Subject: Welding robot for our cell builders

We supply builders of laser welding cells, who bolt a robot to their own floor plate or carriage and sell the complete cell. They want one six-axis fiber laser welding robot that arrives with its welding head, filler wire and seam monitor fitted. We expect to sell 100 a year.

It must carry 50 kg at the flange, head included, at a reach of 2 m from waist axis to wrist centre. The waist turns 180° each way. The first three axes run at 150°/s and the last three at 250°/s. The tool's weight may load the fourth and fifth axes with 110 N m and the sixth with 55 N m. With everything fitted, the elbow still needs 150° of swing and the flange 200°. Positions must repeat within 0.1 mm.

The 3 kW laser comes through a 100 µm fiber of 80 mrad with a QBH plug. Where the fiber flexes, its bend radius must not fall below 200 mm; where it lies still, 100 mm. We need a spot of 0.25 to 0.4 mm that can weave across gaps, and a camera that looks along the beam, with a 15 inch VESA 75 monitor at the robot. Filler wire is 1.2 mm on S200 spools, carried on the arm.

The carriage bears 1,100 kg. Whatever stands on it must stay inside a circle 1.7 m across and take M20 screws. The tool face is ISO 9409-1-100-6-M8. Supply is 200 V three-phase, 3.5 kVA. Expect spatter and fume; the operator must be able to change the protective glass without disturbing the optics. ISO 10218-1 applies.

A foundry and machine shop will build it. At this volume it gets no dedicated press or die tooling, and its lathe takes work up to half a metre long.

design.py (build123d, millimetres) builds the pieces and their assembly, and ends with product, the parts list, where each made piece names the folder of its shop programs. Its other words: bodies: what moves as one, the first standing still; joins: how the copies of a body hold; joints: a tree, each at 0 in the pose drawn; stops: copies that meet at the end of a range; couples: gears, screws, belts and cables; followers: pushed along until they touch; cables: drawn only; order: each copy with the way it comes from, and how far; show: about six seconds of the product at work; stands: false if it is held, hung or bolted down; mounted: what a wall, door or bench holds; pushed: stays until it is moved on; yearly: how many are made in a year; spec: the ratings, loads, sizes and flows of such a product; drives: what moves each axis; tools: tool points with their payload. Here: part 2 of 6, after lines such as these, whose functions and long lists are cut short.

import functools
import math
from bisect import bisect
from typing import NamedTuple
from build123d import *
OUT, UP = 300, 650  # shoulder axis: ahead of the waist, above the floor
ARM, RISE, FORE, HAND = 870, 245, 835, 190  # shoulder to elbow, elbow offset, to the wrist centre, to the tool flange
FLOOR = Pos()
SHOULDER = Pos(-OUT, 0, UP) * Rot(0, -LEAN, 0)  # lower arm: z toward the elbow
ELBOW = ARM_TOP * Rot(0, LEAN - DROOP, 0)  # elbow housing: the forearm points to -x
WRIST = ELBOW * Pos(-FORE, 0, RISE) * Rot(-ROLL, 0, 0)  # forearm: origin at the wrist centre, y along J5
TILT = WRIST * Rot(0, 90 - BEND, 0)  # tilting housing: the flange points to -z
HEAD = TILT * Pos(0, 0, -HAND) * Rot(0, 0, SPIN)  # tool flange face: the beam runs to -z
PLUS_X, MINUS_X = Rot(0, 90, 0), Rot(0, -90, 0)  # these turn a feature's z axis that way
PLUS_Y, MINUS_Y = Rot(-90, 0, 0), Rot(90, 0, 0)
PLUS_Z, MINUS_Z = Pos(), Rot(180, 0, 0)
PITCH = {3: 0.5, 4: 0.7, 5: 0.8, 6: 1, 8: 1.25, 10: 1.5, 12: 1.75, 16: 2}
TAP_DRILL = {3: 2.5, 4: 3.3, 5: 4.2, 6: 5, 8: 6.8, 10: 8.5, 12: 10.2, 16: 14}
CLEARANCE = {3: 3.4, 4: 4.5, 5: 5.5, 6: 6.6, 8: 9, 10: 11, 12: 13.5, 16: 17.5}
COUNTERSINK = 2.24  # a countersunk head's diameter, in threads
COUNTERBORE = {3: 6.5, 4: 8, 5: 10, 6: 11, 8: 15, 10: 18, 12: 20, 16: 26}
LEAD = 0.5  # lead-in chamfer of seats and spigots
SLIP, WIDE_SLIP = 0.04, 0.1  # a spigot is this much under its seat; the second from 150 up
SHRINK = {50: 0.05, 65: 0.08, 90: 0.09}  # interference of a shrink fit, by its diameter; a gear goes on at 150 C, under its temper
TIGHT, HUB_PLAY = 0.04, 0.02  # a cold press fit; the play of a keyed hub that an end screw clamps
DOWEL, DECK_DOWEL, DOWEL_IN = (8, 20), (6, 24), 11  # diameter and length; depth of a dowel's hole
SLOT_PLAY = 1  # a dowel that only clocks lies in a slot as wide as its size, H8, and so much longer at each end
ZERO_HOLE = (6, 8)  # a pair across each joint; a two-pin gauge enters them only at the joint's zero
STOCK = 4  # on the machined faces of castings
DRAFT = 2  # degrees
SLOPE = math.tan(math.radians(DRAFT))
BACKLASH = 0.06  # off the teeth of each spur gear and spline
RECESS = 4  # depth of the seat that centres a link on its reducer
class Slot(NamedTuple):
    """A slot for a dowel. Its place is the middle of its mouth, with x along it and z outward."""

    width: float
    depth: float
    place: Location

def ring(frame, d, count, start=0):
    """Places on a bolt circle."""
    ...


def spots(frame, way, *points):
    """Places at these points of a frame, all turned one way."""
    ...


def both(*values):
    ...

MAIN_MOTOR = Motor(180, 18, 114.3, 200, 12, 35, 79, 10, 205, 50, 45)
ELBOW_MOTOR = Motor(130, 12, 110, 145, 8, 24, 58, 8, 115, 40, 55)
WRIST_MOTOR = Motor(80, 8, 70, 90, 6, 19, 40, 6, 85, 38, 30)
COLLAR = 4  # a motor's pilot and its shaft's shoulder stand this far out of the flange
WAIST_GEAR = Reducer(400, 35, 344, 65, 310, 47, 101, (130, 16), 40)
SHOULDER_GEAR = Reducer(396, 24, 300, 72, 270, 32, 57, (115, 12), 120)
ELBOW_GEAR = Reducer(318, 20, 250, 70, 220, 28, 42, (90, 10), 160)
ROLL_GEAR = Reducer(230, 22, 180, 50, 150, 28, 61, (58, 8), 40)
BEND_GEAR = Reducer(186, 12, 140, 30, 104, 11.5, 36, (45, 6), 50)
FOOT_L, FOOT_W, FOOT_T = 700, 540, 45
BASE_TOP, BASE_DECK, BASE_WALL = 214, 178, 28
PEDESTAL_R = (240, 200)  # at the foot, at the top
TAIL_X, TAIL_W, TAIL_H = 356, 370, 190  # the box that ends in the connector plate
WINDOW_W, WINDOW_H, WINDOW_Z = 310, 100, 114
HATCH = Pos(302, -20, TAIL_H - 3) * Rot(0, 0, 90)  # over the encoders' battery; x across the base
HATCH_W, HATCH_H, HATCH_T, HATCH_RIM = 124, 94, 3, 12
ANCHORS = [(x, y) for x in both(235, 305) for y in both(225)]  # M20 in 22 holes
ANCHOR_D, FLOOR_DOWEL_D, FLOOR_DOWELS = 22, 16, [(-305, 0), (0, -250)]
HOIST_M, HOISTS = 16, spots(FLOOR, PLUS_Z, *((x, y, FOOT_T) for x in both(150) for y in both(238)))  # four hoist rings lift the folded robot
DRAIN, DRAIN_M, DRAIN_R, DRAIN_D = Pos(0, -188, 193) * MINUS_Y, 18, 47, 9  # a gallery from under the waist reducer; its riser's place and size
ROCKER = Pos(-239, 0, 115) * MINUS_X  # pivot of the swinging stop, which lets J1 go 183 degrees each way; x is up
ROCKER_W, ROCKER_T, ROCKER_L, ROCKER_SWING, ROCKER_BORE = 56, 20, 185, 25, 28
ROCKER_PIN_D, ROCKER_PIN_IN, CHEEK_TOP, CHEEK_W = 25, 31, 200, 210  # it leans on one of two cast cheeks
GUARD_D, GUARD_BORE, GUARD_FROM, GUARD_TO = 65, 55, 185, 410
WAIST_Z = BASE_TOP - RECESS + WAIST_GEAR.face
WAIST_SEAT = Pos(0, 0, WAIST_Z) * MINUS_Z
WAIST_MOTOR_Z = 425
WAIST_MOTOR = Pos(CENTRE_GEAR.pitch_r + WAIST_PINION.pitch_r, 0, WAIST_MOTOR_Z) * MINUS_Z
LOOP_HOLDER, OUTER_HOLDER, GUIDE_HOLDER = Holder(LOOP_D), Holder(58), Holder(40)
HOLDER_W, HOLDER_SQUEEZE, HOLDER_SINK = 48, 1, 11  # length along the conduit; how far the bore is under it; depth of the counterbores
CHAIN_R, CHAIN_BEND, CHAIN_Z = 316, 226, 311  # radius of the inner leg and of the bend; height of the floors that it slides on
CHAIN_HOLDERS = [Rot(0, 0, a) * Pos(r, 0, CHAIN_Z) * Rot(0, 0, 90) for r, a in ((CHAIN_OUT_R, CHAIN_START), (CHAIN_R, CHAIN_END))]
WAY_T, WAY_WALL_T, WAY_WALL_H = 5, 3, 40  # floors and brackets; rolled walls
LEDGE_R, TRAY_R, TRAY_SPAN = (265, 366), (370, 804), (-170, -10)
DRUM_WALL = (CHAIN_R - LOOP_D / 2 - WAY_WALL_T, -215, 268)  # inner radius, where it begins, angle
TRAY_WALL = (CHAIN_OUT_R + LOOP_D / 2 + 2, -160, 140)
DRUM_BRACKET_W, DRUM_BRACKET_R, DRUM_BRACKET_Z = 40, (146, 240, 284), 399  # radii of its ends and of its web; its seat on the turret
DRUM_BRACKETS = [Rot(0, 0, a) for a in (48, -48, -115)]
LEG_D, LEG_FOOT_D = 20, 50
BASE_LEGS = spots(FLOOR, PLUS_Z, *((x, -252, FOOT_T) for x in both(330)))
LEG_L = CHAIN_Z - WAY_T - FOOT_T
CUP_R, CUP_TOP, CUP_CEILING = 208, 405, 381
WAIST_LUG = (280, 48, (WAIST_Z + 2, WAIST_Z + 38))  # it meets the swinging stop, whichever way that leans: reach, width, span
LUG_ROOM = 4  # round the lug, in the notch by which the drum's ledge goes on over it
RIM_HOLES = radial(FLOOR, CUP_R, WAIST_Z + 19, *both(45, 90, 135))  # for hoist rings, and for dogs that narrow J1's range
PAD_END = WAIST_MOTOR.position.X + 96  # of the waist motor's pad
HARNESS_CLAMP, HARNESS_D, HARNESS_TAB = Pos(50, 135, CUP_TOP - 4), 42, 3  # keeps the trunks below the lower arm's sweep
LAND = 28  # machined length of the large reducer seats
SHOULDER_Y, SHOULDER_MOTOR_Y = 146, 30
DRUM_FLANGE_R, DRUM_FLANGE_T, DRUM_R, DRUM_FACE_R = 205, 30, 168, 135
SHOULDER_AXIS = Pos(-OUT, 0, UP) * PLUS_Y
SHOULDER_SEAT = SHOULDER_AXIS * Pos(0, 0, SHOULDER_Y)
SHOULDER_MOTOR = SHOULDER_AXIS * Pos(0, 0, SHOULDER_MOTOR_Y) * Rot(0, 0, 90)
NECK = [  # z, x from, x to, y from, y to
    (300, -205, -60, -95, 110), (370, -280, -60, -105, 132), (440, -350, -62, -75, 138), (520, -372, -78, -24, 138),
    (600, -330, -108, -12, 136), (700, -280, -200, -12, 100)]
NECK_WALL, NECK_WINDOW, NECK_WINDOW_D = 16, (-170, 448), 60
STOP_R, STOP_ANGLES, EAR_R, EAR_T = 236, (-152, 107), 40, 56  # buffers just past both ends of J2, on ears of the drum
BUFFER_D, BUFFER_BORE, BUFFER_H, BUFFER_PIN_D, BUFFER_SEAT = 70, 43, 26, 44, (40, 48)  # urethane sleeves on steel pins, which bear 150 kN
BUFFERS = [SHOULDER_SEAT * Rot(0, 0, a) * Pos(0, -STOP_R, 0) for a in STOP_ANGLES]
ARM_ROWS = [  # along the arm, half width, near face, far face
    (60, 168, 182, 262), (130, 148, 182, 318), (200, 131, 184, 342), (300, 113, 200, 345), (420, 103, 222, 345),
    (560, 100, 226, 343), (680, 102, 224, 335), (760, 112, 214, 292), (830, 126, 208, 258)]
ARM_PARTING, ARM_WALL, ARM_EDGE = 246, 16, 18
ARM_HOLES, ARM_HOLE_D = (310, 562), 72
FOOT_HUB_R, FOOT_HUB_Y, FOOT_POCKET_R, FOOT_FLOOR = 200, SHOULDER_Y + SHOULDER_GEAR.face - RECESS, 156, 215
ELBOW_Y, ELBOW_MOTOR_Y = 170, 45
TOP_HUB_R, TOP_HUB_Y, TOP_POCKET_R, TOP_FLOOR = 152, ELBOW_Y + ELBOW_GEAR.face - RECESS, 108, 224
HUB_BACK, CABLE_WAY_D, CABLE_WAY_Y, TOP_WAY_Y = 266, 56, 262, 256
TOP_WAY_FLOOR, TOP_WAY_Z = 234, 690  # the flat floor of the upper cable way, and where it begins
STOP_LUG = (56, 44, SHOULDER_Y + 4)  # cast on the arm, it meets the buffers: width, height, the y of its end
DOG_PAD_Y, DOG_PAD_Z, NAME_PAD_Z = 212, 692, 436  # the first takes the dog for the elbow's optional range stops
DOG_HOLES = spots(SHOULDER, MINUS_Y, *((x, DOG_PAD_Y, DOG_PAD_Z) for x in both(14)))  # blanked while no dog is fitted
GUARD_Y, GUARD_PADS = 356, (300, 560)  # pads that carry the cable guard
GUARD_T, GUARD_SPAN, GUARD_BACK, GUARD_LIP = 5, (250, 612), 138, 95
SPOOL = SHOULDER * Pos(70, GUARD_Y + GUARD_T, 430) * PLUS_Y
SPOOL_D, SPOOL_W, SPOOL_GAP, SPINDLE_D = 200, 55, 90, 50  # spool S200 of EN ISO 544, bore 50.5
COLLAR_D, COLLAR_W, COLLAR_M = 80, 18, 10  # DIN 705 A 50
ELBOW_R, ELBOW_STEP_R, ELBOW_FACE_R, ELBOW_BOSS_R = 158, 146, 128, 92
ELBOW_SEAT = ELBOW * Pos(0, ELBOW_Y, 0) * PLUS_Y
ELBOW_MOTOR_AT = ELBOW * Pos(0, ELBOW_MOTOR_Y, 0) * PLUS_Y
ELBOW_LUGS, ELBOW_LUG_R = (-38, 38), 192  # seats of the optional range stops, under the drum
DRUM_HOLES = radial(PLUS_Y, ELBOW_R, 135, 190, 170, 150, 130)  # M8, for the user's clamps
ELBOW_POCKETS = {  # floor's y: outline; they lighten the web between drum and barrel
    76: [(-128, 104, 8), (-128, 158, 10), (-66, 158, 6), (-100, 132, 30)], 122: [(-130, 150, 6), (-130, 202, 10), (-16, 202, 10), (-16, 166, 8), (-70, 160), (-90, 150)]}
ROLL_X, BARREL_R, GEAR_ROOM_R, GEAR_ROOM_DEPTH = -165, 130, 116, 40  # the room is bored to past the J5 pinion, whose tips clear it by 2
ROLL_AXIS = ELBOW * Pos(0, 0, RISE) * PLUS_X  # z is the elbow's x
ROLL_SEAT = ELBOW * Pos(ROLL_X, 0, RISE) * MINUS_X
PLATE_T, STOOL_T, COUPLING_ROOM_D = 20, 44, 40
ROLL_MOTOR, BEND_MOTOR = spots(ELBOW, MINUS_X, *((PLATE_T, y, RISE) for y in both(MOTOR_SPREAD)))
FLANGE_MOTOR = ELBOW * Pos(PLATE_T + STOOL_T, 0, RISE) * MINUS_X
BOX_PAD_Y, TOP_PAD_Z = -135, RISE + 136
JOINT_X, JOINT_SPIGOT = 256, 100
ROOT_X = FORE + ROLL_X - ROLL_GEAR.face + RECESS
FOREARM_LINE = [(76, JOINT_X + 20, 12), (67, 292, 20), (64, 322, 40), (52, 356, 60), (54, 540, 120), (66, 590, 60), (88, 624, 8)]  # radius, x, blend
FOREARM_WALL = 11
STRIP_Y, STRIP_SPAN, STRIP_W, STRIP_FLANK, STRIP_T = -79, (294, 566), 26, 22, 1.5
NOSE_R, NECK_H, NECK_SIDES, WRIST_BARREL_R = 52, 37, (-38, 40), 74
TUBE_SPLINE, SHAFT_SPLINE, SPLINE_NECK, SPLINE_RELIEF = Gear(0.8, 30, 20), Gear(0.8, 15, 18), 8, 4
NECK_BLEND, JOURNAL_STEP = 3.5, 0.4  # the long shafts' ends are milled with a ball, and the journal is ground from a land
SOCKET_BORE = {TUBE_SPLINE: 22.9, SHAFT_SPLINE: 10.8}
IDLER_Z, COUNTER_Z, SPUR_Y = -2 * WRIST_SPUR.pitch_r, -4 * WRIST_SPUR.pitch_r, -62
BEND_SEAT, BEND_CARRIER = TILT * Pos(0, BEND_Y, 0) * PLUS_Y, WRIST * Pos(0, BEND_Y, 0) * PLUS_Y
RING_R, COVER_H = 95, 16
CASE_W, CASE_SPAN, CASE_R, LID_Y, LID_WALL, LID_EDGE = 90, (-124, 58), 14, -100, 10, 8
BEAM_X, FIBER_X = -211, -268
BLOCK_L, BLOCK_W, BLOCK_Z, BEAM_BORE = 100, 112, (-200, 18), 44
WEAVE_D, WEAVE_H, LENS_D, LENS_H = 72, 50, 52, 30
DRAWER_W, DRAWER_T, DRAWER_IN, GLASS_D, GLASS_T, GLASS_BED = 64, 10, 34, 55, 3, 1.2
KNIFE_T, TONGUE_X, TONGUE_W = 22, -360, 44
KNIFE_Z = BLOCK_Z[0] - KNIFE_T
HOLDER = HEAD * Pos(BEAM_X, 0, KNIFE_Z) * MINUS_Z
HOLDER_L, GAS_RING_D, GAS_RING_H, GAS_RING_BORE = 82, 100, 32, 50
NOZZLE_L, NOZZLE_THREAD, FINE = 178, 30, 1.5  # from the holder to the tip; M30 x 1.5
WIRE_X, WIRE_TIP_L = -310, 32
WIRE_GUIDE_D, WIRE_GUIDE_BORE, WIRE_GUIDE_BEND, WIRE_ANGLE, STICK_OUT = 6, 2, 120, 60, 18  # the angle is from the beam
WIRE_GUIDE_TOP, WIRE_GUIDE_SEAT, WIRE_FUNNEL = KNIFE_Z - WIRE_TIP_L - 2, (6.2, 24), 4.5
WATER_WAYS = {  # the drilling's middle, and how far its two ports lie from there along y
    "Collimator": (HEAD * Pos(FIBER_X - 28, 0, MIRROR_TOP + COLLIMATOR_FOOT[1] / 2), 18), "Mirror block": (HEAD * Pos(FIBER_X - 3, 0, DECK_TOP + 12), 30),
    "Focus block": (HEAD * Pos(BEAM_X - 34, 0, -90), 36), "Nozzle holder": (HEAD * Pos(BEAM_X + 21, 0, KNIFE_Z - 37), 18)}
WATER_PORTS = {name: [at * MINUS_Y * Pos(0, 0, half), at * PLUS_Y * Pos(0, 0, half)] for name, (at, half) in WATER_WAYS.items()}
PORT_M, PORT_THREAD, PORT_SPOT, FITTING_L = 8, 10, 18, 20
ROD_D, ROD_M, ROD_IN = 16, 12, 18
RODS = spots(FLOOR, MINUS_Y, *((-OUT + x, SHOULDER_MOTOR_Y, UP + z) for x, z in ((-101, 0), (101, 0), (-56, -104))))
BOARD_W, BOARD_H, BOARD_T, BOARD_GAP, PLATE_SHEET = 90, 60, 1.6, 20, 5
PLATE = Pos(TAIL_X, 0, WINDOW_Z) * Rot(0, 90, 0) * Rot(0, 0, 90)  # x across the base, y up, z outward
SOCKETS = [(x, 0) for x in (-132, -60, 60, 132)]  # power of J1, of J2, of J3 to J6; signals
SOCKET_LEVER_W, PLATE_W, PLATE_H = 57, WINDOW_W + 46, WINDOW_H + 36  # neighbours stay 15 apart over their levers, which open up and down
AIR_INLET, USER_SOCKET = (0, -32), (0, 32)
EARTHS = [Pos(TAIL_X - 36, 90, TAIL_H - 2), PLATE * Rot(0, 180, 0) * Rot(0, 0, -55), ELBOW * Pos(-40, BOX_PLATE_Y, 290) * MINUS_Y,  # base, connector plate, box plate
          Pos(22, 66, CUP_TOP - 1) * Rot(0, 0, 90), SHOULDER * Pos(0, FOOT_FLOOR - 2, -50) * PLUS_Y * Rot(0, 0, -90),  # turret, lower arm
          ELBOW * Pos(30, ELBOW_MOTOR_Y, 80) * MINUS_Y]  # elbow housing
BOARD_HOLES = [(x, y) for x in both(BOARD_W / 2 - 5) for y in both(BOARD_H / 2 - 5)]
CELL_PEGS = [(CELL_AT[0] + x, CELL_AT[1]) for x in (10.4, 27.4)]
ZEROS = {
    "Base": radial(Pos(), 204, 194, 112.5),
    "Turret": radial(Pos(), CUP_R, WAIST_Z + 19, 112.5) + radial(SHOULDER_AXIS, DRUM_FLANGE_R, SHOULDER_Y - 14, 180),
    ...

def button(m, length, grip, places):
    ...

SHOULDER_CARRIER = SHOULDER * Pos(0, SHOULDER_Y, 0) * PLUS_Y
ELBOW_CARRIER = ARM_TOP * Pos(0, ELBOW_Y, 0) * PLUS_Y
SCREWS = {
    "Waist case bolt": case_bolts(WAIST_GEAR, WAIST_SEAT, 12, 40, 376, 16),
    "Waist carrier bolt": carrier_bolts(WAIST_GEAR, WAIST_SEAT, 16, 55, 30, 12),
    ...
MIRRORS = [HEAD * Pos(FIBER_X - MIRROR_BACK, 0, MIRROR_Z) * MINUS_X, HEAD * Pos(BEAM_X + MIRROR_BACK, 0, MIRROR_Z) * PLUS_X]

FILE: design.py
SCREWS["Mirror screw"] = button(4, 10, 4, [p for mirror in MIRRORS for p in ring(mirror, 54, 2, 90)])
# Grease goes in at one plug of a gear room and out at the other. The waist's leaves by the drain in the base; the spur gears' by their open bearings and the nose.
WAIST_PLUGS = spots(FLOOR, PLUS_Z, (14, -120, CUP_TOP - 3))
SHOULDER_PLUGS = spots(FLOOR, MINUS_Y, (-OUT - 101, SHOULDER_MOTOR_Y, UP + 34), (-OUT + 101, SHOULDER_MOTOR_Y, UP - 34))
ELBOW_PLUGS = spots(ELBOW, MINUS_Y, (0, ELBOW_MOTOR_Y, -80), (80, ELBOW_MOTOR_Y, 0))
ROLL_PLUGS = spots(ELBOW, PLUS_X, *((PLATE_T, 0, RISE + z) for z in both(90)))
BEND_PLUGS = [BEND_SEAT * Pos(0, 0, BEND_GEAR.flange + COVER_H)]
LID_PLUGS = spots(TILT, MINUS_Y, (0, LID_Y, (IDLER_Z + COUNTER_Z) / 2))
NOSE_PLUGS = spots(WRIST, MINUS_X, (3 - NOSE_R, 0, 0))
FLANGE_PLUGS = [TILT * Pos(side * 45, 12, -105) * way for side, way in ((-1, MINUS_X), (1, PLUS_X))]
PLUGS = WAIST_PLUGS + NOSE_PLUGS + SHOULDER_PLUGS + ELBOW_PLUGS + ROLL_PLUGS + BEND_PLUGS + LID_PLUGS + FLANGE_PLUGS
PLUG_M, PLUG_L = 10, 10
LENS_Z = BLOCK_Z[0] + DRAWER_T + 2
SET_SCREWS = [HEAD * Pos(BEAM_X - d / 2 - 8, 0, z) * MINUS_X for d, z in ((WEAVE_D, BLOCK_Z[1] - 25), (LENS_D, LENS_Z + 15))]
FITTINGS = [HOLDER * Pos(0, 0, HOLDER_L - GAS_RING_H / 2) * Rot(0, 0, a) * Pos(GAS_RING_D / 2 - 3, 0, 0) * PLUS_X for a in (0, 90, 180, 270)]
KNIFE_FITTING = HEAD * Pos(BEAM_X, -BLOCK_W / 2, KNIFE_Z + KNIFE_T / 2) * MINUS_Y
WATER_FITTINGS = sum(WATER_PORTS.values(), [])
LEVER_SCREW = Pos(WIRE_X, -WIRE_GUIDE_D / 2 - 8, WIRE_GUIDE_TOP - WIRE_GUIDE_SEAT[1] / 2) * MINUS_Y  # holds the guide as it is slid and turned to aim


# ================================================================ features
def outline(points):
    """A flat face through (x, y) or (x, y, corner radius) points."""
    face = Face(Wire.make_polygon([p[:2] for p in points]))
    for x, y, radius in (p for p in points if len(p) > 2 and p[2]):
        face = face.fillet_2d(radius, [v for v in face.vertices() if math.hypot(v.X - x, v.Y - y) < 1e-6])
    return face if face.normal_at().Z > 0 else -face


def oblong(x0, x1, y0, y1, radius=0):
    return [(x0, y0, radius), (x1, y0, radius), (x1, y1, radius), (x0, y1, radius)]


def spun(profile):
    """The solid of an (r, z) profile about z."""
    return Solid.revolve(outline(profile).rotate(Axis.X, 90), 360, Axis.Z)


def turn(profile, *places, mode=Mode.ADD):
    add([place * spun(profile) for place in places or [Pos()]], mode=mode)


def boss(d, z0, z1, *places, mode=Mode.ADD):
    turn([(0, z0), (d / 2, z0), (d / 2, z1), (0, z1)], *places, mode=mode)


def hole(d, depth, *places):
    boss(d, -depth, 0, *places, mode=Mode.SUBTRACT)


def seat(d, depth, *places):
    """A bore with its lead-in."""
    turn([(0, 0), (d / 2 + LEAD, 0), (d / 2, -LEAD), (d / 2, -depth), (0, -depth)], *places, mode=Mode.SUBTRACT)


def skim(d, *places, height=3 * STOCK):
    """Machines a round face: takes off what stands above each place."""
    boss(d, 0, height, *places, mode=Mode.SUBTRACT)


def prism(points, z0, z1, place=Pos(), mode=Mode.ADD):
    extrude(place * Pos(0, 0, z0) * outline(points), z1 - z0, mode=mode)


def block(x, y, z, radius=0, mode=Mode.ADD):
    """A block between pairs of coordinates, its upright edges rounded."""
    prism(oblong(*x, *y, radius), *z, mode=mode)


def drafted(points, below, above, place=Pos(), draft=DRAFT):
    """A prism that is widest at its place, the parting, and narrows both ways."""
    for height in (below, above):
        if height:
            extrude(place * outline(points), height, taper=draft)


def within(frame, places):
    """Places as a piece that stands in this frame sees them."""
    return [frame.inverse() * place for place in places]


def threaded(m, depth, *places, drilled=0):
    """Tapped holes, drilled three pitches deeper than their thread."""
    core, floor = TAP_DRILL[m] / 2, -(drilled or depth + math.ceil(3 * PITCH[m]))
    turn([(0, 0), (m / 2, 0), (m / 2, -depth), (core, -depth), (core, floor), (0, floor)], *places, mode=Mode.SUBTRACT)


def tap(name, frame, through=0, only=slice(None)):
    screws = SCREWS[name]
    places = within(frame, screws.places[only])
    hole(screws.m, through, *places) if through else threaded(screws.m, screws.thread, *places)


def clear(name, frame, sink=0, only=slice(None)):
    """Clearance holes for a set of screws, counterbored for so far above the heads' seat."""
    screws = SCREWS[name]
    places = within(frame, screws.places[only])
    boss(CLEARANCE[screws.m], 0, screws.grip, *places, mode=Mode.SUBTRACT)
    if sink:
        boss(COUNTERBORE[screws.m], screws.grip, screws.grip + sink, *places, mode=Mode.SUBTRACT)
    if screws.kind == "ISO10642":
        countersink(COUNTERSINK * screws.m, *(place * Pos(0, 0, screws.grip) for place in places))


def countersink(d, *places):
    turn([(0, 0), (d / 2, 0), (0, -d / 2)], *places, mode=Mode.SUBTRACT)


def water_way(name, frame):
    """Drilled from both sides, with a sunk port at each end."""
    ports = within(frame, WATER_PORTS[name])
    skim(PORT_SPOT, *ports, height=FITTING_L + 2)
    threaded(PORT_M, PORT_THREAD, *ports, drilled=WATER_WAYS[name][1] + 1)


def slot_floor(slot, frame):
    with BuildSketch(Plane(frame.inverse() * slot.place * Pos(0, 0, -slot.depth)), mode=Mode.PRIVATE) as floor:
        SlotOverall(slot.width + 2 * SLOT_PLAY, slot.width)
    return floor.sketch


def dowel_slot(slot, frame):
    extrude(slot_floor(slot, frame), slot.depth, mode=Mode.SUBTRACT)


def carrier_slot(gear, place):
    radius, d = gear.dowel
    return Slot(d, 12, place * Pos(radius, 0, gear.face) * MINUS_Z)


def carrier_seat(gear, place):
    """The recess that centres a link on a reducer's carrier, and the radial slot for the dowel that clocks it."""
    face = place * Pos(0, 0, gear.face) * MINUS_Z
    seat(gear.carrier, RECESS, face * Pos(0, 0, RECESS))
    dowel_slot(carrier_slot(gear, place), Pos())


def keyway(width, top, z0, z1):
    """DIN 6885 keyway of a hub, toward +x, for a key that reaches to top."""
    block((0, top + 0.3), both(width / 2), (z0, z1), mode=Mode.SUBTRACT)


def key_outline(key, z, run_out=0):
    """The floor of a key's seat toward +x, with the key's middle at z; it may run on so far along the shaft, out of its end."""
    with BuildSketch(Plane((key.floor, 0, z + run_out / 2), (0, 0, 1), (1, 0, 0))) as floor:
        SlotOverall(key.length + abs(run_out), key.width)
    return floor.sketch


def keyseat(key, z, run_out=0):
    extrude(key_outline(key, z, run_out), key.height, mode=Mode.SUBTRACT)


def dowel_holes(places, frame, pressed):
    """In the piece that the dowels are pressed into, or in its mate."""
    hole(DOWEL[0], DOWEL[1] / 2 if pressed else DOWEL_IN, *(place if pressed else place * MINUS_Z for place in within(frame, places)))


def zero_holes(name):
    boss(ZERO_HOLE[0], -ZERO_HOLE[1], 2, *ZEROS[name], mode=Mode.SUBTRACT)


def earth_seat(place):
    skim(20, place)
    threaded(5, 8, place)


def spigot_r(d):
    return (d - (WIDE_SLIP if d > 150 else SLIP)) / 2


def key_top(motor):
    return motor.shaft / 2 + (2.5 if motor.key < 8 else 3)


def eased(rows, count):
    """Rows at even steps, on curves through the given rows that never overshoot them."""
    rates = [[(v - u) / (b[0] - a[0]) for u, v in zip(a, b)] for a, b in zip(rows, rows[1:])]
    inner = ([2 * p * q / (p + q) if p * q > 0 else 0 for p, q in zip(a, b)] for a, b in zip(rates, rates[1:]))
    slopes, stations, out = [rates[0], *inner, rates[-1]], [row[0] for row in rows], []
    for i in range(count):
        s = stations[0] + (stations[-1] - stations[0]) * i / (count - 1)
        k = min(bisect(stations, s), len(rows) - 1) - 1
        h = stations[k + 1] - stations[k]
        t = (s - stations[k]) / h
        out.append([(1 + 2 * t) * (1 - t) ** 2 * a + t * (1 - t) ** 2 * h * p + t * t * (3 - 2 * t) * b + t * t * (t - 1) * h * q
                    for a, b, p, q in zip(rows[k], rows[k + 1], slopes[k], slopes[k + 1])])
    return out


def lofted(rows, parting, edge):
    """A cast box section along z through rows (z, x0, x1, y0, y1), with round edges and draft from y = parting."""
    wires = []
    for z, x0, x1, y0, y1 in rows:
        near, far = parting - y0, y1 - parting
        a, b, ra, rb = near * SLOPE, far * SLOPE, min(edge, 0.8 * near), min(edge, 0.8 * far)
        corners = [(x1, parting), (x1 - b, y1, rb), (x0 + b, y1, rb), (x0, parting), (x0 + a, y0, ra), (x1 - a, y0, ra)]
        wires.append(Pos(0, 0, z) * outline(corners).outer_wire())
    return Solid.make_loft(wires)


def cored(rows, corner):
    """The hollow of such a section, with bevelled corners."""
    c = corner
    rims = ([(x1, y0 + c), (x1, y1 - c), (x1 - c, y1), (x0 + c, y1), (x0, y1 - c), (x0, y0 + c), (x0 + c, y0), (x1 - c, y0)] for _, x0, x1, y0, y1 in rows)
    return Solid.make_loft([Pos(0, 0, row[0]) * outline(rim).outer_wire() for row, rim in zip(rows, rims)], ruled=True)


def polar(r, angle):
    return r * math.cos(angle), r * math.sin(angle)


def half_tooth(gear, r, pitch_r, backlash):
    """Half the angle that a 20 degree involute tooth takes up at radius r."""
    base = pitch_r * math.cos(math.radians(20))
    roll = [math.acos(min(base / radius, 1)) for radius in (pitch_r, r)]
    return (math.pi * gear.module / 2 - backlash) / (2 * pitch_r) + math.tan(roll[0]) - roll[0] - math.tan(roll[1]) + roll[1]


def spur(gear, z0, mode=Mode.ADD):
    """A spur gear's rim from z0 up, with a tooth on +x."""
    root, base = gear.pitch_r - 1.25 * gear.module, gear.pitch_r * math.cos(math.radians(20))
    start, step, edges = max(root, base), 2 * math.pi / gear.teeth, []
    radii = [start + (gear.tip_r - start) * f for f in (0, 0.1, 0.3, 0.6, 1)]
    halves = [half_tooth(gear, r, gear.pitch_r, BACKLASH) for r in radii]
    for k in range(gear.teeth):
        up, down = ([polar(r, k * step + side * h) for r, h in zip(radii, halves)] for side in (-1, 1))
        feet = [polar(root, k * step + a) for a in (-halves[0], halves[0], step / 2, step - halves[0])]
        edges += [Edge.make_spline([Vector(p) for p in flank]) for flank in (up, down)]
        edges += [Edge.make_three_point_arc(up[-1], polar(gear.tip_r, k * step), down[-1]), Edge.make_three_point_arc(*feet[1:])]
        if base > root:
            edges += [Edge.make_line(feet[0], up[0]), Edge.make_line(down[0], feet[1])]
    extrude(Pos(0, 0, z0) * Face(Wire(edges)), gear.width, dir=(0, 0, 1), mode=mode)


def spline_end(gear, d, end, way):
    """Profile of a shaft of diameter d from its end inward: lead-in, teeth, the neck that the hob runs out in, and a cone that a seal's lip rides up."""
    neck, teeth = round(gear.pitch_r - 1.4 * gear.module, 1), gear.width
    steps = [(gear.tip_r - 1, 0), (gear.tip_r, 1), (gear.tip_r, teeth - 4), (neck, teeth - 2, NECK_BLEND), (neck, teeth + SPLINE_NECK, NECK_BLEND),
             (d / 2, teeth + SPLINE_NECK + round(2.5 * (d / 2 - neck)))]
    return [(r, end + way * z, *blend) for r, z, *blend in steps]


def spline(gear, z0):
    """Hobs the teeth into a shaft, from z0 up."""
    with BuildPart() as gaps:
        boss(2 * gear.tip_r + 2, z0, z0 + gear.width)
        spur(gear, z0, Mode.SUBTRACT)
    add(gaps.part, mode=Mode.SUBTRACT)


def socket_outline(gear):
    """The broach of a spline's socket, with a gap on +x."""
    radii = [SOCKET_BORE[gear] / 2 - 0.1, *(gear.pitch_r + gear.module * h for h in (-0.4, 0.1, 0.6)), gear.tip_r + 0.2]
    flank = [(r, half_tooth(gear, r, gear.pitch_r, -0.02)) for r in radii]
    gap = [(r, -half) for r, half in flank] + flank[::-1]
    return [polar(r, 2 * math.pi * k / gear.teeth + angle) for k in range(gear.teeth) for r, angle in gap]


def spline_socket(gear, mouth, depth, relief=0):
    """From its mouth down, with a lead-in; a blind one has room for the chips under its teeth."""
    bore, wide, floor = SOCKET_BORE[gear] / 2, gear.tip_r + 0.5, mouth - depth
    turn([(0, mouth), (wide, mouth), (bore, mouth - 1.5), (bore, floor), (0, floor)], mode=Mode.SUBTRACT)
    prism(socket_outline(gear), floor, mouth, mode=Mode.SUBTRACT)
    if relief:
        turn([(0, floor), (wide, floor), (wide, floor - relief, 0.3 * (gear is SHAFT_SPLINE)), (0, floor - relief)], mode=Mode.SUBTRACT)


def panel(place, points, t):
    """A flat part of a bent sheet; its underside is the place's z = 0."""
    prism(points, 0, t, place)

def fold(place, at, heading, width, angle, t):
    """A bend, with the thickness as inner radius, along the panel's edge whose middle is at and which looks toward heading.
    Gives the place of the flange: x along the bend, y away from it."""
    edge, height = place * Pos(*at) * Rot(0, 0, heading - 90), 2 * t if angle > 0 else -t
    section = outline(oblong(*both(width / 2), 0, t)).rotate(Axis.X, 90)
    add(edge * Solid.revolve(section, abs(angle), Axis((0, 0, height), (math.copysign(1, angle), 0, 0))))
    return edge * Pos(0, 0, height) * Rot(angle, 0, 0) * Pos(0, 0, -height)


def flange(place, at, heading, width, angle, length, t):
    """A bend and the plain flange that follows it."""
    leg = fold(place, at, heading, width, angle, t)
    panel(leg, oblong(*both(width / 2), 0, length), t)
    return leg


def setback(angle, t):
    """From a bend's outer corner to where its flat begins."""
    return 2 * t * math.tan(math.radians(angle / 2))


# ================================================================ base
def base_tail(end):
    return extrude(Pos(0, 0, -STOCK) * outline(oblong(90, end, *both(TAIL_W / 2))), TAIL_H + STOCK, taper=1.2, mode=Mode.PRIVATE)


def rocker_room():
    """Between the cheeks, in the rocker's frame; they touch it only near their tops."""
    swing, top = math.radians(ROCKER_SWING), CHEEK_TOP - ROCKER.position.Z
    side = [(-34, 28), (0, 35), (top - 34, 58), *((x, x * math.tan(swing) + ROCKER_W / 2 / math.cos(swing)) for x in (top - 24, top + 5))]
    return side + [(x, -y) for x, y in side[::-1]]


def hatch_outline(grow=0, radius=8):
    return oblong(*both(HATCH_W / 2 + grow), *both(HATCH_H / 2 + grow), radius)


@functools.cache
def base_casting():
    foot_r, top_r = PEDESTAL_R
    front, height = ROCKER.position.X, CHEEK_TOP - FOOT_T
    with BuildPart() as p:
        drafted(oblong(front - ROCKER_T - 3, -150, *both(CHEEK_W / 2), 8), 0, height, Pos(0, 0, FOOT_T), 1.2)
        prism(rocker_room(), -10, 40, ROCKER, Mode.SUBTRACT)
        drafted(oblong(front, -150, *both(CHEEK_W / 2 - 10)), 0, height, Pos(0, 0, FOOT_T), 1.2)
        drafted(oblong(*both(FOOT_L / 2), *both(FOOT_W / 2), 30), 0, FOOT_T + STOCK + 2, Pos(0, 0, -STOCK))
        turn([(0, FOOT_T), (foot_r + 12, FOOT_T), (foot_r, FOOT_T + 14, 12), (top_r, BASE_TOP - 6, 14), (top_r - 25, BASE_TOP - 6),
              (top_r - 28, BASE_TOP + STOCK), (0, BASE_TOP + STOCK)])
        add(base_tail(TAIL_X + 50))
        split(bisect_by=Plane.YZ.offset(TAIL_X), keep=Keep.BOTTOM)
        for angle in (145, 215):  # ribs toward the front anchor bolts
            rib = [outline(oblong(170, x, *both(w), 5)).moved(Rot(0, 0, angle) * Pos(0, 0, z)) for x, w, z in ((325, 11, FOOT_T), (200, 7, 180))]
            loft(rib)
    return p.part


@functools.cache
def base_room():
    foot_r, top_r = (r - BASE_WALL for r in PEDESTAL_R)
    with BuildPart() as p:
        turn([(0, -STOCK), (foot_r + 8, -STOCK), (top_r + 4, BASE_DECK, 14), (GUARD_D / 2 - 7, BASE_DECK, 4), (GUARD_D / 2 - 7, BASE_TOP + STOCK),
              (0, BASE_TOP + STOCK)])
        extrude(Pos(0, 0, -STOCK) * outline(oblong(120, TAIL_X - 16, *both(TAIL_W / 2 - 18), 12)), TAIL_H - 14, taper=1.2)
        prism(oblong(*both(WINDOW_W / 2), *both(WINDOW_H / 2), 14), -26, 0, PLATE)
        prism(hatch_outline(-HATCH_RIM, 6), -20, TAIL_H - HATCH.position.Z, HATCH)
    return p.part


def make_base():
    with BuildPart() as p:
        add(base_casting())
        add(base_room(), mode=Mode.SUBTRACT)
        split(bisect_by=Plane.XY, keep=Keep.TOP)
        skim(2 * PEDESTAL_R[1], Pos(0, 0, BASE_TOP))
        carrier_seat(WAIST_GEAR, WAIST_SEAT)
        seat(GUARD_D, BASE_TOP - RECESS - GUARD_FROM, Pos(0, 0, BASE_TOP - RECESS))
        hole(GUARD_BORE, 20, Pos(0, 0, GUARD_FROM))
        clear("Waist carrier bolt", FLOOR, sink=10)
        anchors = spots(FLOOR, PLUS_Z, *((x, y, FOOT_T) for x, y in ANCHORS))
        skim(42, *anchors, *HOISTS)
        threaded(HOIST_M, 30, *HOISTS)
        hole(ANCHOR_D, FOOT_T, *anchors)
        skim(LEG_D + 4, *BASE_LEGS)
        threaded(ROD_M, ROD_IN + 2, *BASE_LEGS)
        hole(FLOOR_DOWEL_D, 24, *spots(FLOOR, MINUS_Z, *((x, y, 0) for x, y in FLOOR_DOWELS)))
        tap("Connector plate screw", FLOOR)
        prism(hatch_outline(4, 12), 0, 10, HATCH, Mode.SUBTRACT)
        tap("Hatch screw", FLOOR)
        earth_seat(EARTHS[0])
        hole(DRAIN_M, 14, DRAIN)  # M18 x 1.5, sunk to where the wall round its taper is whole
        for r, floor in ((DRAIN_M / 2 + 1, 0.6), ((DRAIN_M - FINE) / 2, DRAIN.position.Y + DRAIN_R - 5)):
            turn([(0, 22), (r, 22), (r, floor), (0, floor - 0.6 * r)], DRAIN, mode=Mode.SUBTRACT)
        hole(DRAIN_D, BASE_TOP - DRAIN.position.Z, Pos(0, -DRAIN_R, BASE_TOP))
        hole(ROCKER_PIN_D, ROCKER_PIN_IN, ROCKER)
        zero_holes("Base")
    return p.part


def make_stop_rocker():
    """The turret's lug tips it over, and then stops on it. It bears J1's peak torque, and bends in a crash."""
    half = ROCKER_W / 2
    with BuildPart() as p:
        boss(ROCKER_W, 0, ROCKER_T)
        prism([(0, -half), (ROCKER_L, -half, 8), (ROCKER_L, half, 8), (0, half)], 0, ROCKER_T)
        seat(ROCKER_BORE, ROCKER_T, Pos(0, 0, ROCKER_T))
    return p.part


def make_rocker_pin():
    """Pressed to the floor of its hole."""
    tight, r, head = (ROCKER_PIN_D + 2 * TIGHT) / 2, (ROCKER_BORE - WIDE_SLIP) / 2, ROCKER_T + 0.5
    with BuildPart() as p:
        turn([(0, -ROCKER_PIN_IN), (tight - 1, -ROCKER_PIN_IN), (tight, 1 - ROCKER_PIN_IN), (tight, -1), (r - LEAD, -1), (r, LEAD - 1), (r, head), (19, head), (19, head + 5),
              (18, head + 6), (0, head + 6)])
    return p.part


def make_guard_tube():
    """Leads the harness through the waist, and the lip seal runs on it; pressed into the base."""
    r, tight, length = GUARD_D / 2, (GUARD_D + SHRINK[GUARD_D]) / 2, GUARD_TO - GUARD_FROM
    bore = GUARD_BORE / 2
    with BuildPart() as p:
        turn([(bore, 0), (tight - 1, 0), (tight, 1), (tight, 24), (r, 26), (r, length - 2), (r - 1, length), (bore + 1, length), (bore, length - 1)])
    return p.part


def make_connector_plate():
    with BuildPart() as p:
        panel(Pos(), oblong(*both(PLATE_W / 2), *both(PLATE_H / 2), 8), PLATE_SHEET)
        for x, y in SOCKETS:
            prism(oblong(x - 17.5, x + 17.5, y - 41, y + 41, 3), 0, PLATE_SHEET, mode=Mode.SUBTRACT)
        hole(20.5, PLATE_SHEET, *(Pos(*at, PLATE_SHEET) for at in (AIR_INLET, USER_SOCKET)))
        clear("Connector plate screw", PLATE)
        tap("Socket screw", PLATE, through=PLATE_SHEET)
        tap("Earth screw", PLATE, through=PLATE_SHEET, only=slice(1, 2))
    return p.part


def make_battery_hatch():
    """The board hangs under it, so the cell is changed without opening the connector plate."""
    with BuildPart() as p:
        panel(Pos(), hatch_outline(), HATCH_T)
        clear("Hatch screw", HATCH)
        clear("Board post screw", HATCH)
    return p.part


def make_battery_board():
    """Keeps the six absolute encoders counting while the controller is off."""
    with BuildPart() as p:
        block(both(BOARD_W / 2), both(BOARD_H / 2), (0, BOARD_T))
        hole(3.2, BOARD_T, *(Pos(x, y, BOARD_T) for x, y in BOARD_HOLES + CELL_PEGS))
    return p.part


# ================================================================ turret
def turret_cup():
    """Profile of the part that covers the waist reducer."""
    z0 = WAIST_Z - STOCK
    return [(0, z0), (CUP_R, z0), (CUP_R, z0 + 42, 6), (CUP_R - 12, z0 + 56, 8), (CUP_R - 12, CUP_TOP - 4, 24), (0, CUP_TOP + 3)]


def turret_drum():
    face, back, step = SHOULDER_MOTOR_Y - STOCK, SHOULDER_Y + STOCK, SHOULDER_Y - DRUM_FLANGE_T
    return [(0, face), (DRUM_FACE_R - 5, face), (DRUM_FACE_R + 6, face + 22, 10), (DRUM_R, face + 44, 14), (DRUM_R + 2, step, 5),
            (DRUM_FLANGE_R, step, 6), (DRUM_FLANGE_R - 1.2, back), (0, back)]


@functools.cache
def turret_casting():
    x, (reach, width, span) = WAIST_MOTOR.position.X, WAIST_LUG
    with BuildPart() as p:
        add(lofted(eased(NECK, 13), 0, 22))
        boss(2 * DRUM_FACE_R + 8, -60, SHOULDER_MOTOR_Y + 2, SHOULDER_AXIS, mode=Mode.SUBTRACT)
        turn(turret_cup())
        turn(turret_drum(), SHOULDER_AXIS)
        drafted(oblong(x - 96, PAD_END, 388, WAIST_MOTOR_Z + STOCK + 2, 6), -92, 92, MINUS_Y)
        drafted(oblong(CUP_R - 16, reach, *span, 3), *both(width / 2), MINUS_Y)
        for buffer in BUFFERS:
            drafted(oblong(*both(EAR_R), -EAR_R, STOP_R - DRUM_R + 12, 24), 0, EAR_T + STOCK, buffer * Pos(0, 0, -EAR_T))
    return p.part


@functools.cache
def turret_rooms():
    """The rooms of the waist gears with their motor's bore, of the shoulder reducer and in the neck."""
    r, z0 = WAIST_GEAR.spigot / 2, WAIST_Z - STOCK
    waist = spun([(0, z0), (r - STOCK, z0), (r - STOCK, WAIST_Z + LAND - 6), (r + 4, WAIST_Z + LAND, 4), (r + 4, CUP_CEILING, 6), (0, CUP_CEILING)])
    r, pilot, back = SHOULDER_GEAR.spigot / 2, MAIN_MOTOR.pilot / 2 - STOCK, SHOULDER_Y + STOCK
    waist += WAIST_MOTOR * spun(oblong(0, pilot, -2 * STOCK, WAIST_MOTOR_Z - CUP_CEILING))
    floor = SHOULDER_MOTOR_Y + 30
    shoulder = SHOULDER_AXIS * spun([(0, SHOULDER_MOTOR_Y - STOCK), (pilot, SHOULDER_MOTOR_Y - STOCK), (pilot, floor, 4), (r - 28, floor, 8),
                                     (r + 3, floor + 10, 4), (r + 3, SHOULDER_Y - LAND, 4), (r - STOCK, SHOULDER_Y - LAND + 6), (r - STOCK, back), (0, back)])
    w = NECK_WALL
    with BuildPart() as neck:
        add(cored([(z, x0 + 1.6 * w, x1 - w, y0 + w, y1 - w - 8) for z, x0, x1, y0, y1 in eased(NECK, 13)[2:9]], 9))
        turn([(0, -100), (DRUM_FACE_R + 22, -100), (DRUM_FACE_R + 22, SHOULDER_MOTOR_Y + 10), (DRUM_R + 4, SHOULDER_MOTOR_Y + 36), (DRUM_R + 4, 200), (0, 200)],
             SHOULDER_AXIS, mode=Mode.SUBTRACT)
        boss(2 * CUP_R - 16, 0, CUP_TOP + 4, mode=Mode.SUBTRACT)
        boss(NECK_WINDOW_D, -110, 150, Pos(NECK_WINDOW[0], 0, NECK_WINDOW[1]) * PLUS_Y)
    return waist, shoulder, neck.part


def bracket_seat():
    return oblong(DRUM_BRACKET_R[0] - 2, CUP_R + 8, *both(DRUM_BRACKET_W / 2 + 2), 11)


def make_turret():
    with BuildPart() as p:
        add(turret_casting())
        add(turret_rooms(), mode=Mode.SUBTRACT)
        skim(2 * CUP_R + 20, WAIST_SEAT)
        seat(WAIST_GEAR.spigot, LAND, WAIST_SEAT)
        tap("Waist case bolt", FLOOR)
        top = WAIST_MOTOR * MINUS_Z
        prism(oblong(-100, PAD_END, *both(100)), 0, 20, top, Mode.SUBTRACT)
        seat(MAIN_MOTOR.pilot, WAIST_MOTOR_Z - CUP_CEILING + 4, top)
        tap("Waist motor bolt", FLOOR)
        for bracket in DRUM_BRACKETS:
            prism(bracket_seat(), DRUM_BRACKET_Z, CUP_TOP + 3, bracket, Mode.SUBTRACT)
        tap("Drum bracket screw", FLOOR)
        hole(GUARD_D + 3, 60, Pos(0, 0, WAIST_MOTOR_Z))
        seat(85, 14, Pos(0, 0, CUP_CEILING) * MINUS_Z)  # lip seal 65 x 85 x 10
        skim(24, *WAIST_PLUGS, HARNESS_CLAMP)
        tap("Harness clamp bolt", FLOOR, only=slice(1))
        earth_seat(EARTHS[3])
        threaded(HOIST_M, 22, *RIM_HOLES)
        threaded(PLUG_M, 12, *WAIST_PLUGS, drilled=30)
        skim(2 * (STOP_R + EAR_R) + 8, SHOULDER_SEAT)
        seat(SHOULDER_GEAR.spigot, LAND, SHOULDER_SEAT)
        tap("Shoulder case bolt", FLOOR)
        seat(*BUFFER_SEAT, *BUFFERS)
        skim(2 * DRUM_FACE_R, SHOULDER_MOTOR * MINUS_Z)
        seat(MAIN_MOTOR.pilot, 34, SHOULDER_MOTOR * MINUS_Z)
        tap("Shoulder motor bolt", FLOOR)
        threaded(PLUG_M, 12, *SHOULDER_PLUGS, drilled=36)
        threaded(ROD_M, ROD_IN + 2, *RODS)
        zero_holes("Turret")
    return p.part


def make_buffer_pin():
    """Pressed into the turret up to its shoulder."""
    tight, foot, r = (BUFFER_SEAT[0] + 2 * TIGHT) / 2, 1 - BUFFER_SEAT[1], BUFFER_PIN_D / 2
    with BuildPart() as p:
        turn([(0, foot), (tight - 1, foot), (tight, foot + 1), (tight, 0), (r, 0), (r, BUFFER_H - 1), (r - 1, BUFFER_H), (0, BUFFER_H)])
    return p.part


# ================================================================ the conduit's way round the waist
def sector(radii, start, angle, z0, z1):
    """A part of a ring about z."""
    revolve(Rot(0, 0, start) * outline(oblong(*radii, z0, z1)).rotate(Axis.X, 90), Axis.Z, angle)


def rolled_wall(r, angle):
    with BuildPart() as p:
        sector((r, r + WAY_WALL_T), 0, angle, 0, WAY_WALL_H)
    return p.part


def make_drum_wall():
    """The chain winds on it; stitch welded to the ledge on its inner side."""
    return rolled_wall(*DRUM_WALL[::2])


def make_tray_wall():
    """The chain's outer leg leans on it; stitch welded to the floor on its outer side."""
    return rolled_wall(*TRAY_WALL[::2])


def make_drum_ledge():
    """Turns with the turret, above the swinging stop, and carries the chain's inner leg."""
    reach, width, _ = WAIST_LUG
    with BuildPart() as p:
        turn(oblong(*LEDGE_R, CHAIN_Z - WAY_T, CHAIN_Z))
        block((CUP_R, reach + LUG_ROOM), both(width / 2 + LUG_ROOM), (CHAIN_Z - WAY_T, CHAIN_Z), LUG_ROOM, Mode.SUBTRACT)
        tap("Ledge screw", FLOOR, through=WAY_T)
        tap("Loop holder screw", FLOOR, through=WAY_T, only=slice(4, 6))
    return p.part


def make_drum_bracket():
    """Reaches from the turret's top down to the ledge."""
    t, (inner, web, outer), half = WAY_T, DRUM_BRACKET_R, DRUM_BRACKET_W / 2
    with BuildPart() as p:
        top, drop = Pos(0, 0, DRUM_BRACKET_Z), DRUM_BRACKET_Z - CHAIN_Z - 3 * t
        panel(top, [(inner, -half, 10), (web - t, -half), (web - t, half), (inner, half, 10)], t)
        leg = flange(top, (web - t, 0), 0, 2 * half, -90, drop, t)
        flange(leg, (0, drop), 90, 2 * half, 90, outer - web - 2 * t, t)
        for name in ("Drum bracket screw", "Ledge screw"):
            clear(name, DRUM_BRACKETS[0], only=slice(2))
    return p.part


def make_tray_floor():
    """The chain's bend and outer leg slide on it; a tab carries the holder of the chain's fixed end."""
    start, end = TRAY_SPAN
    with BuildPart() as p:
        sector(TRAY_R, start, end - start, CHAIN_Z - WAY_T, CHAIN_Z)
        prism(oblong(*both(HOLDER_W / 2 + 6), *both(LOOP_HOLDER.pitch / 2 + 14), 8), -WAY_T, 0, CHAIN_HOLDERS[0])
        clear("Tray screw", FLOOR)
        tap("Loop holder screw", FLOOR, through=WAY_T, only=slice(2, 4))
    return p.part


def make_tray_leg():
    """Two stand in the base's foot, three on feet of their own."""
    return stud_rod(LEG_D, LEG_L, SCREWS["Tray screw"].m)


# ================================================================ lower arm
def arm_rows(wall=0):
    return [(z, wall - half, half - wall, near + wall, far - wall) for z, half, near, far in eased(ARM_ROWS, 21)]


@functools.cache
def arm_casting():
    width, height, end = STOP_LUG
    with BuildPart() as p:
        add(lofted(arm_rows(), ARM_PARTING, ARM_EDGE))
        for z, r, face in ((0, FOOT_HUB_R, FOOT_HUB_Y), (ARM, TOP_HUB_R, TOP_HUB_Y)):
            y = face - STOCK
            turn([(0, y), (r - (ARM_PARTING - y) * SLOPE, y, 3), (r, ARM_PARTING), (r - 0.7, HUB_BACK, 10), (0, HUB_BACK)], Pos(0, 0, z) * PLUS_Y)
        drafted(oblong(*both(width / 2 + 1), *both(height / 2 + 1), 6), 0, 200 - end, Pos(0, 200, STOP_R) * MINUS_Y)
        drafted(oblong(*both(26), *both(16), 4), 0, 234 - DOG_PAD_Y, Pos(0, 234, DOG_PAD_Z) * MINUS_Y)
        drafted(oblong(*both(36), *both(30), 6), 0, 10, Pos(0, 230, NAME_PAD_Z) * MINUS_Y)
        for z in GUARD_PADS:
            drafted(oblong(-44, 44, -z - 18, -z + 18, 12), 0, GUARD_Y + STOCK - 336, Pos(0, 336, 0) * PLUS_Y)
    return p.part


@functools.cache
def arm_room():
    """The hollow between the hubs, the pockets for their bolts, and the ways that the harness takes."""
    with BuildPart() as p:
        boss(CABLE_WAY_D, TOP_WAY_Z, ARM - TOP_POCKET_R + 30, Pos(0, TOP_WAY_Y, 0))
        split(bisect_by=Plane.ZX.offset(TOP_WAY_FLOOR), keep=Keep.TOP)
        add(cored(arm_rows(ARM_WALL)[3:18], 8))
        for z, r, floor in ((0, FOOT_POCKET_R, FOOT_FLOOR), (ARM, TOP_POCKET_R, TOP_FLOOR)):
            turn([(0, floor), (r, floor, 8), (r + 3, GUARD_Y), (0, GUARD_Y)], Pos(0, 0, z) * PLUS_Y)
        boss(CABLE_WAY_D, FOOT_POCKET_R - 30, 200, Pos(0, CABLE_WAY_Y, 0))
        block(both(66), (TOP_WAY_FLOOR, TOP_WAY_Y + 14), (TOP_WAY_Z, ARM - 70), 12)
        boss(ARM_HOLE_D, 160, ARM_PARTING, *(Pos(0, 0, z) * PLUS_Y for z in ARM_HOLES))
    return p.part


def make_lower_arm():
    with BuildPart() as p:
        add(arm_casting())
        add(arm_room(), mode=Mode.SUBTRACT)
        skim(2 * FOOT_HUB_R + 4, Pos(0, FOOT_HUB_Y, 0) * MINUS_Y)
        skim(2 * TOP_HUB_R + 4, Pos(0, TOP_HUB_Y, ARM) * MINUS_Y)
        for gear, carrier in ((SHOULDER_GEAR, SHOULDER_CARRIER), (ELBOW_GEAR, ELBOW_CARRIER)):
            carrier_seat(gear, SHOULDER.inverse() * carrier)
        clear("Shoulder carrier bolt", SHOULDER, sink=8)
        clear("Elbow carrier bolt", SHOULDER, sink=8)
        threaded(8, 12, *within(SHOULDER, DOG_HOLES))
        earth_seat(SHOULDER.inverse() * EARTHS[4])
        tap("Harness clamp bolt", SHOULDER, only=slice(1, 2))
        zero_holes("Lower arm")
        skim(120, *(Pos(0, GUARD_Y, z) * PLUS_Y for z in GUARD_PADS))
        threaded(8, SCREWS["Guard bolt"].thread, *within(SHOULDER, SCREWS["Guard bolt"].places), drilled=40)
    return p.part


def make_cable_guard():
    """Carries the conduit and the wire spool on the arm's right side."""
    t, (z0, z1) = GUARD_T, GUARD_SPAN
    with BuildPart() as p:
        inner = Pos(0, GUARD_Y + t, 0) * MINUS_Y
        panel(inner, [(-70, z0, 10), (GUARD_BACK - 2 * t, z0), (GUARD_BACK - 2 * t, z1), (-70, z1, 10)], t)
        flange(inner, (GUARD_BACK - 2 * t, (z0 + z1) / 2), 0, z1 - z0, 90, GUARD_LIP - 2 * t, t)
        for name in ("Guard bolt", "Spindle screw"):
            clear(name, SHOULDER)
        tap("Guide screw", SHOULDER, through=t)
    return p.part


def make_spindle():
    """The spool turns on it, between its shoulder and a felt washer that a collar squeezes."""
    r, end = SPINDLE_D / 2, SPOOL_GAP + SPOOL_W + COLLAR_W + 6
    with BuildPart() as p:
        turn([(0, 0), (r + 4, 0), (r + 4.5, 0.5), (r + 4.5, SPOOL_GAP), (r, SPOOL_GAP), (r, end - 1), (r - 1, end), (2.3, end), (0, end - 4)])
        tap("Spindle screw", SPOOL)
    return p.part


# ================================================================ elbow
@functools.cache
def elbow_casting():
    face, back, front = ELBOW_MOTOR_Y - STOCK, ELBOW_Y + STOCK, ROLL_X - STOCK
    with BuildPart() as p:
        turn([(0, face), (ELBOW_BOSS_R, face), (ELBOW_BOSS_R + 6, face + 9, 4), (ELBOW_FACE_R, face + 11, 8), (ELBOW_STEP_R, face + 42, 6),
              (ELBOW_R, face + 48, 6), (ELBOW_R, back), (0, back)], PLUS_Y)
        turn([(0, 0), (BARREL_R + 2, 0), (BARREL_R + 6, 110), (0, 110)], Pos(0, 0, RISE) * PLUS_X, mode=Mode.SUBTRACT)  # room for the motor plate
        turn([(0, front), (BARREL_R - 11.5, front), (BARREL_R - 11, front + 12), (BARREL_R - 5.5, front + 16, 4), (BARREL_R, 0), (BARREL_R - 0.2, STOCK), (0, STOCK)], Pos(0, 0, RISE) * PLUS_X)
        across = Plane.YZ.location  # x is the elbow's y, y its z
        drafted([(60, 40, 10), (166, 40, 10), (166, 150, 40), (122, RISE + 30, 20), (20, RISE + 30, 10), (10, 150, 30)], -146, 0, across)
        drafted(oblong(BOX_PAD_Y - STOCK - 0.5, -100, RISE - 40, RISE + 40, 8), -132, 0, across, draft=1)
        drafted(oblong(-42, 42, RISE + 100, TOP_PAD_Z + STOCK + 0.5, 8), -150, 0, across, draft=1)
        drafted([(84, -140), (126, -140), (126, -ELBOW_LUG_R + 12, 6), (84, -ELBOW_LUG_R + 12, 6)], -56, 56, across)
        for x in ELBOW_LUGS:
            turn([(0, 84), (17, 84, 4), (18, 105), (17, 126, 4), (0, 126)], Pos(x, 0, -ELBOW_LUG_R + 14) * PLUS_Y)
    return p.part


@functools.cache
def elbow_rooms():
    """The rooms of the elbow reducer and of the wrist's spur gears, and the pocket between them."""
    r, floor, back = ELBOW_GEAR.spigot / 2, ELBOW_MOTOR_Y + 26, ELBOW_Y + STOCK
    drum = PLUS_Y * spun([(0, floor), (r - 24, floor, 8), (r + 4, floor + 24, 6), (r + 4, ELBOW_Y - LAND, 4),
                          (r - STOCK, ELBOW_Y - LAND + 6), (r - STOCK, back), (0, back)])
    r, front = ROLL_GEAR.spigot / 2, ROLL_X - STOCK
    barrel = Pos(0, 0, RISE) * PLUS_X * spun([(0, front), (r - STOCK, front), (r - STOCK, ROLL_X + LAND - 6), (r + 4, ROLL_X + LAND, 4), (r + 4, -100, 10),
                                              (GEAR_ROOM_R - 2, -70, 10), (GEAR_ROOM_R + 2, -GEAR_ROOM_DEPTH - 2), (GEAR_ROOM_R + 2, 2 - GEAR_ROOM_DEPTH),
                                              (GEAR_ROOM_R - 3, 7 - GEAR_ROOM_DEPTH), (GEAR_ROOM_R - 3, STOCK), (0, STOCK)])
    with BuildPart() as web:
        for floor, points in ELBOW_POCKETS.items():
            prism(points, -ELBOW_Y, -floor, MINUS_Y)
    return drum, barrel, web.part


def make_elbow_housing():
    seat_y, motor, front, rear = within(ELBOW, [ELBOW_SEAT, ELBOW_MOTOR_AT * MINUS_Z, ROLL_SEAT, ROLL_AXIS])
    with BuildPart() as p:
        add(elbow_casting())
        add(elbow_rooms(), mode=Mode.SUBTRACT)
        skim(2 * ELBOW_R + 10, seat_y)
        seat(ELBOW_GEAR.spigot, LAND, seat_y)
        tap("Elbow case bolt", ELBOW)
        skim(2 * ELBOW_BOSS_R + 12, motor)
        seat(ELBOW_MOTOR.pilot, 30, motor)
        tap("Elbow motor bolt", ELBOW)
        threaded(PLUG_M, 12, *within(ELBOW, ELBOW_PLUGS), drilled=32)
        skim(2 * BARREL_R, front)
        seat(ROLL_GEAR.spigot, LAND, front)
        tap("Roll case bolt", ELBOW)
        skim(2 * BARREL_R + 2, rear)
        seat(2 * GEAR_ROOM_R, GEAR_ROOM_DEPTH, rear)
        tap("Motor plate screw", ELBOW)
        block((-160, 10), (BOX_PAD_Y - 20, BOX_PAD_Y), (RISE - 50, RISE + 50), mode=Mode.SUBTRACT)
        tap("Box plate bolt", ELBOW)
        block((-160, 10), both(50), (TOP_PAD_Z, TOP_PAD_Z + 20), mode=Mode.SUBTRACT)
        tap("Bracket bolt", ELBOW)
        tap("Harness clamp bolt", ELBOW, only=slice(2, 3))
        threaded(5, 8, ELBOW.inverse() * EARTHS[5])
        threaded(8, 12, *DRUM_HOLES)
        threaded(12, 24, *spots(Pos(), MINUS_Y, *((x, 84, 14 - ELBOW_LUG_R) for x in ELBOW_LUGS)))
        zero_holes("Elbow housing")
    return p.part

def make_motor_plate():
    """Closes the elbow's gear room and carries the three wrist motors."""
    r, spigot = BARREL_R - 1, spigot_r(2 * GEAR_ROOM_R)
    with BuildPart() as p:
        turn([(0, -4), (spigot - LEAD, -4), (spigot, LEAD - 4), (spigot, 0), (r, 0), (r, PLATE_T - 1), (r - 1, PLATE_T), (0, PLATE_T)])
        motors = within(ROLL_AXIS, [ROLL_MOTOR * MINUS_Z, BEND_MOTOR * MINUS_Z])
        seat(WRIST_MOTOR.pilot, 5, Pos(0, 0, PLATE_T), *motors)
        hole(WRIST_MOTOR.pilot - 8, PLATE_T + 4, *motors)
        hole(COUPLING_ROOM_D, PLATE_T + 4, Pos(0, 0, PLATE_T))
        clear("Motor plate screw", ROLL_AXIS)
        tap("Wrist motor bolt", ROLL_AXIS)
        tap("Stool bolt", ROLL_AXIS)
        hole(PLUG_M, PLATE_T + 4, *within(ROLL_AXIS, ROLL_PLUGS))
    return p.part


def make_motor_stool():
    """Sets the J6 motor back, to leave room for its coupling."""
    half, spigot = WRIST_MOTOR.side / 2, (WRIST_MOTOR.pilot - SLIP) / 2
    with BuildPart() as p:
        block(both(half), both(half), (0, STOOL_T), 4)
        turn([(0, STOOL_T), (spigot, STOOL_T), (spigot, STOOL_T + COLLAR - LEAD), (spigot - LEAD, STOOL_T + COLLAR), (0, STOOL_T + COLLAR)])
        seat(WRIST_MOTOR.pilot, 5, MINUS_Z)
        hole(COUPLING_ROOM_D, STOOL_T + COLLAR, MINUS_Z)
        clear("Stool bolt", FLANGE_MOTOR)
    return p.part


# ================================================================ forearm
@functools.cache
def forearm_casting():
    front, rear = JOINT_X - STOCK, ROOT_X + STOCK
    with BuildPart() as p:
        turn([(0, front), (FOREARM_LINE[0][0], front), *FOREARM_LINE, (FOREARM_LINE[-1][0], rear), (0, rear)], PLUS_X)
        (x0, x1), top = STRIP_SPAN, STRIP_Y - STOCK
        loft([Pos(0, y, 0) * MINUS_Y * outline(oblong(x0 + e, x1 - e, -w, w, 6)) for y, w, e in ((-45, 26, 0), (top, 8, 4))])  # rib under the strip
        drafted(oblong(ROOT_X - 60, ROOT_X - 12, -30, 30, 8), 0, 44, Pos(0, -50, 0) * MINUS_Y)  # pad for a cable clamp
    return p.part


@functools.cache
def forearm_room():
    w, front, rear = FOREARM_WALL, JOINT_X - STOCK, ROOT_X + STOCK
    mouth = JOINT_SPIGOT / 2 - STOCK
    return PLUS_X * spun([(0, front), (mouth, front), (mouth, JOINT_X + 30, 8), (64 - w, 306, 10), (64 - w, 320, 20), (52 - w, 354, 40), (54 - w, 542, 60),
                          (66 - w - 2, 592, 10), (42, ROOT_X - 36, 8), (17, ROOT_X - 24, 4), (17, rear), (0, rear)])
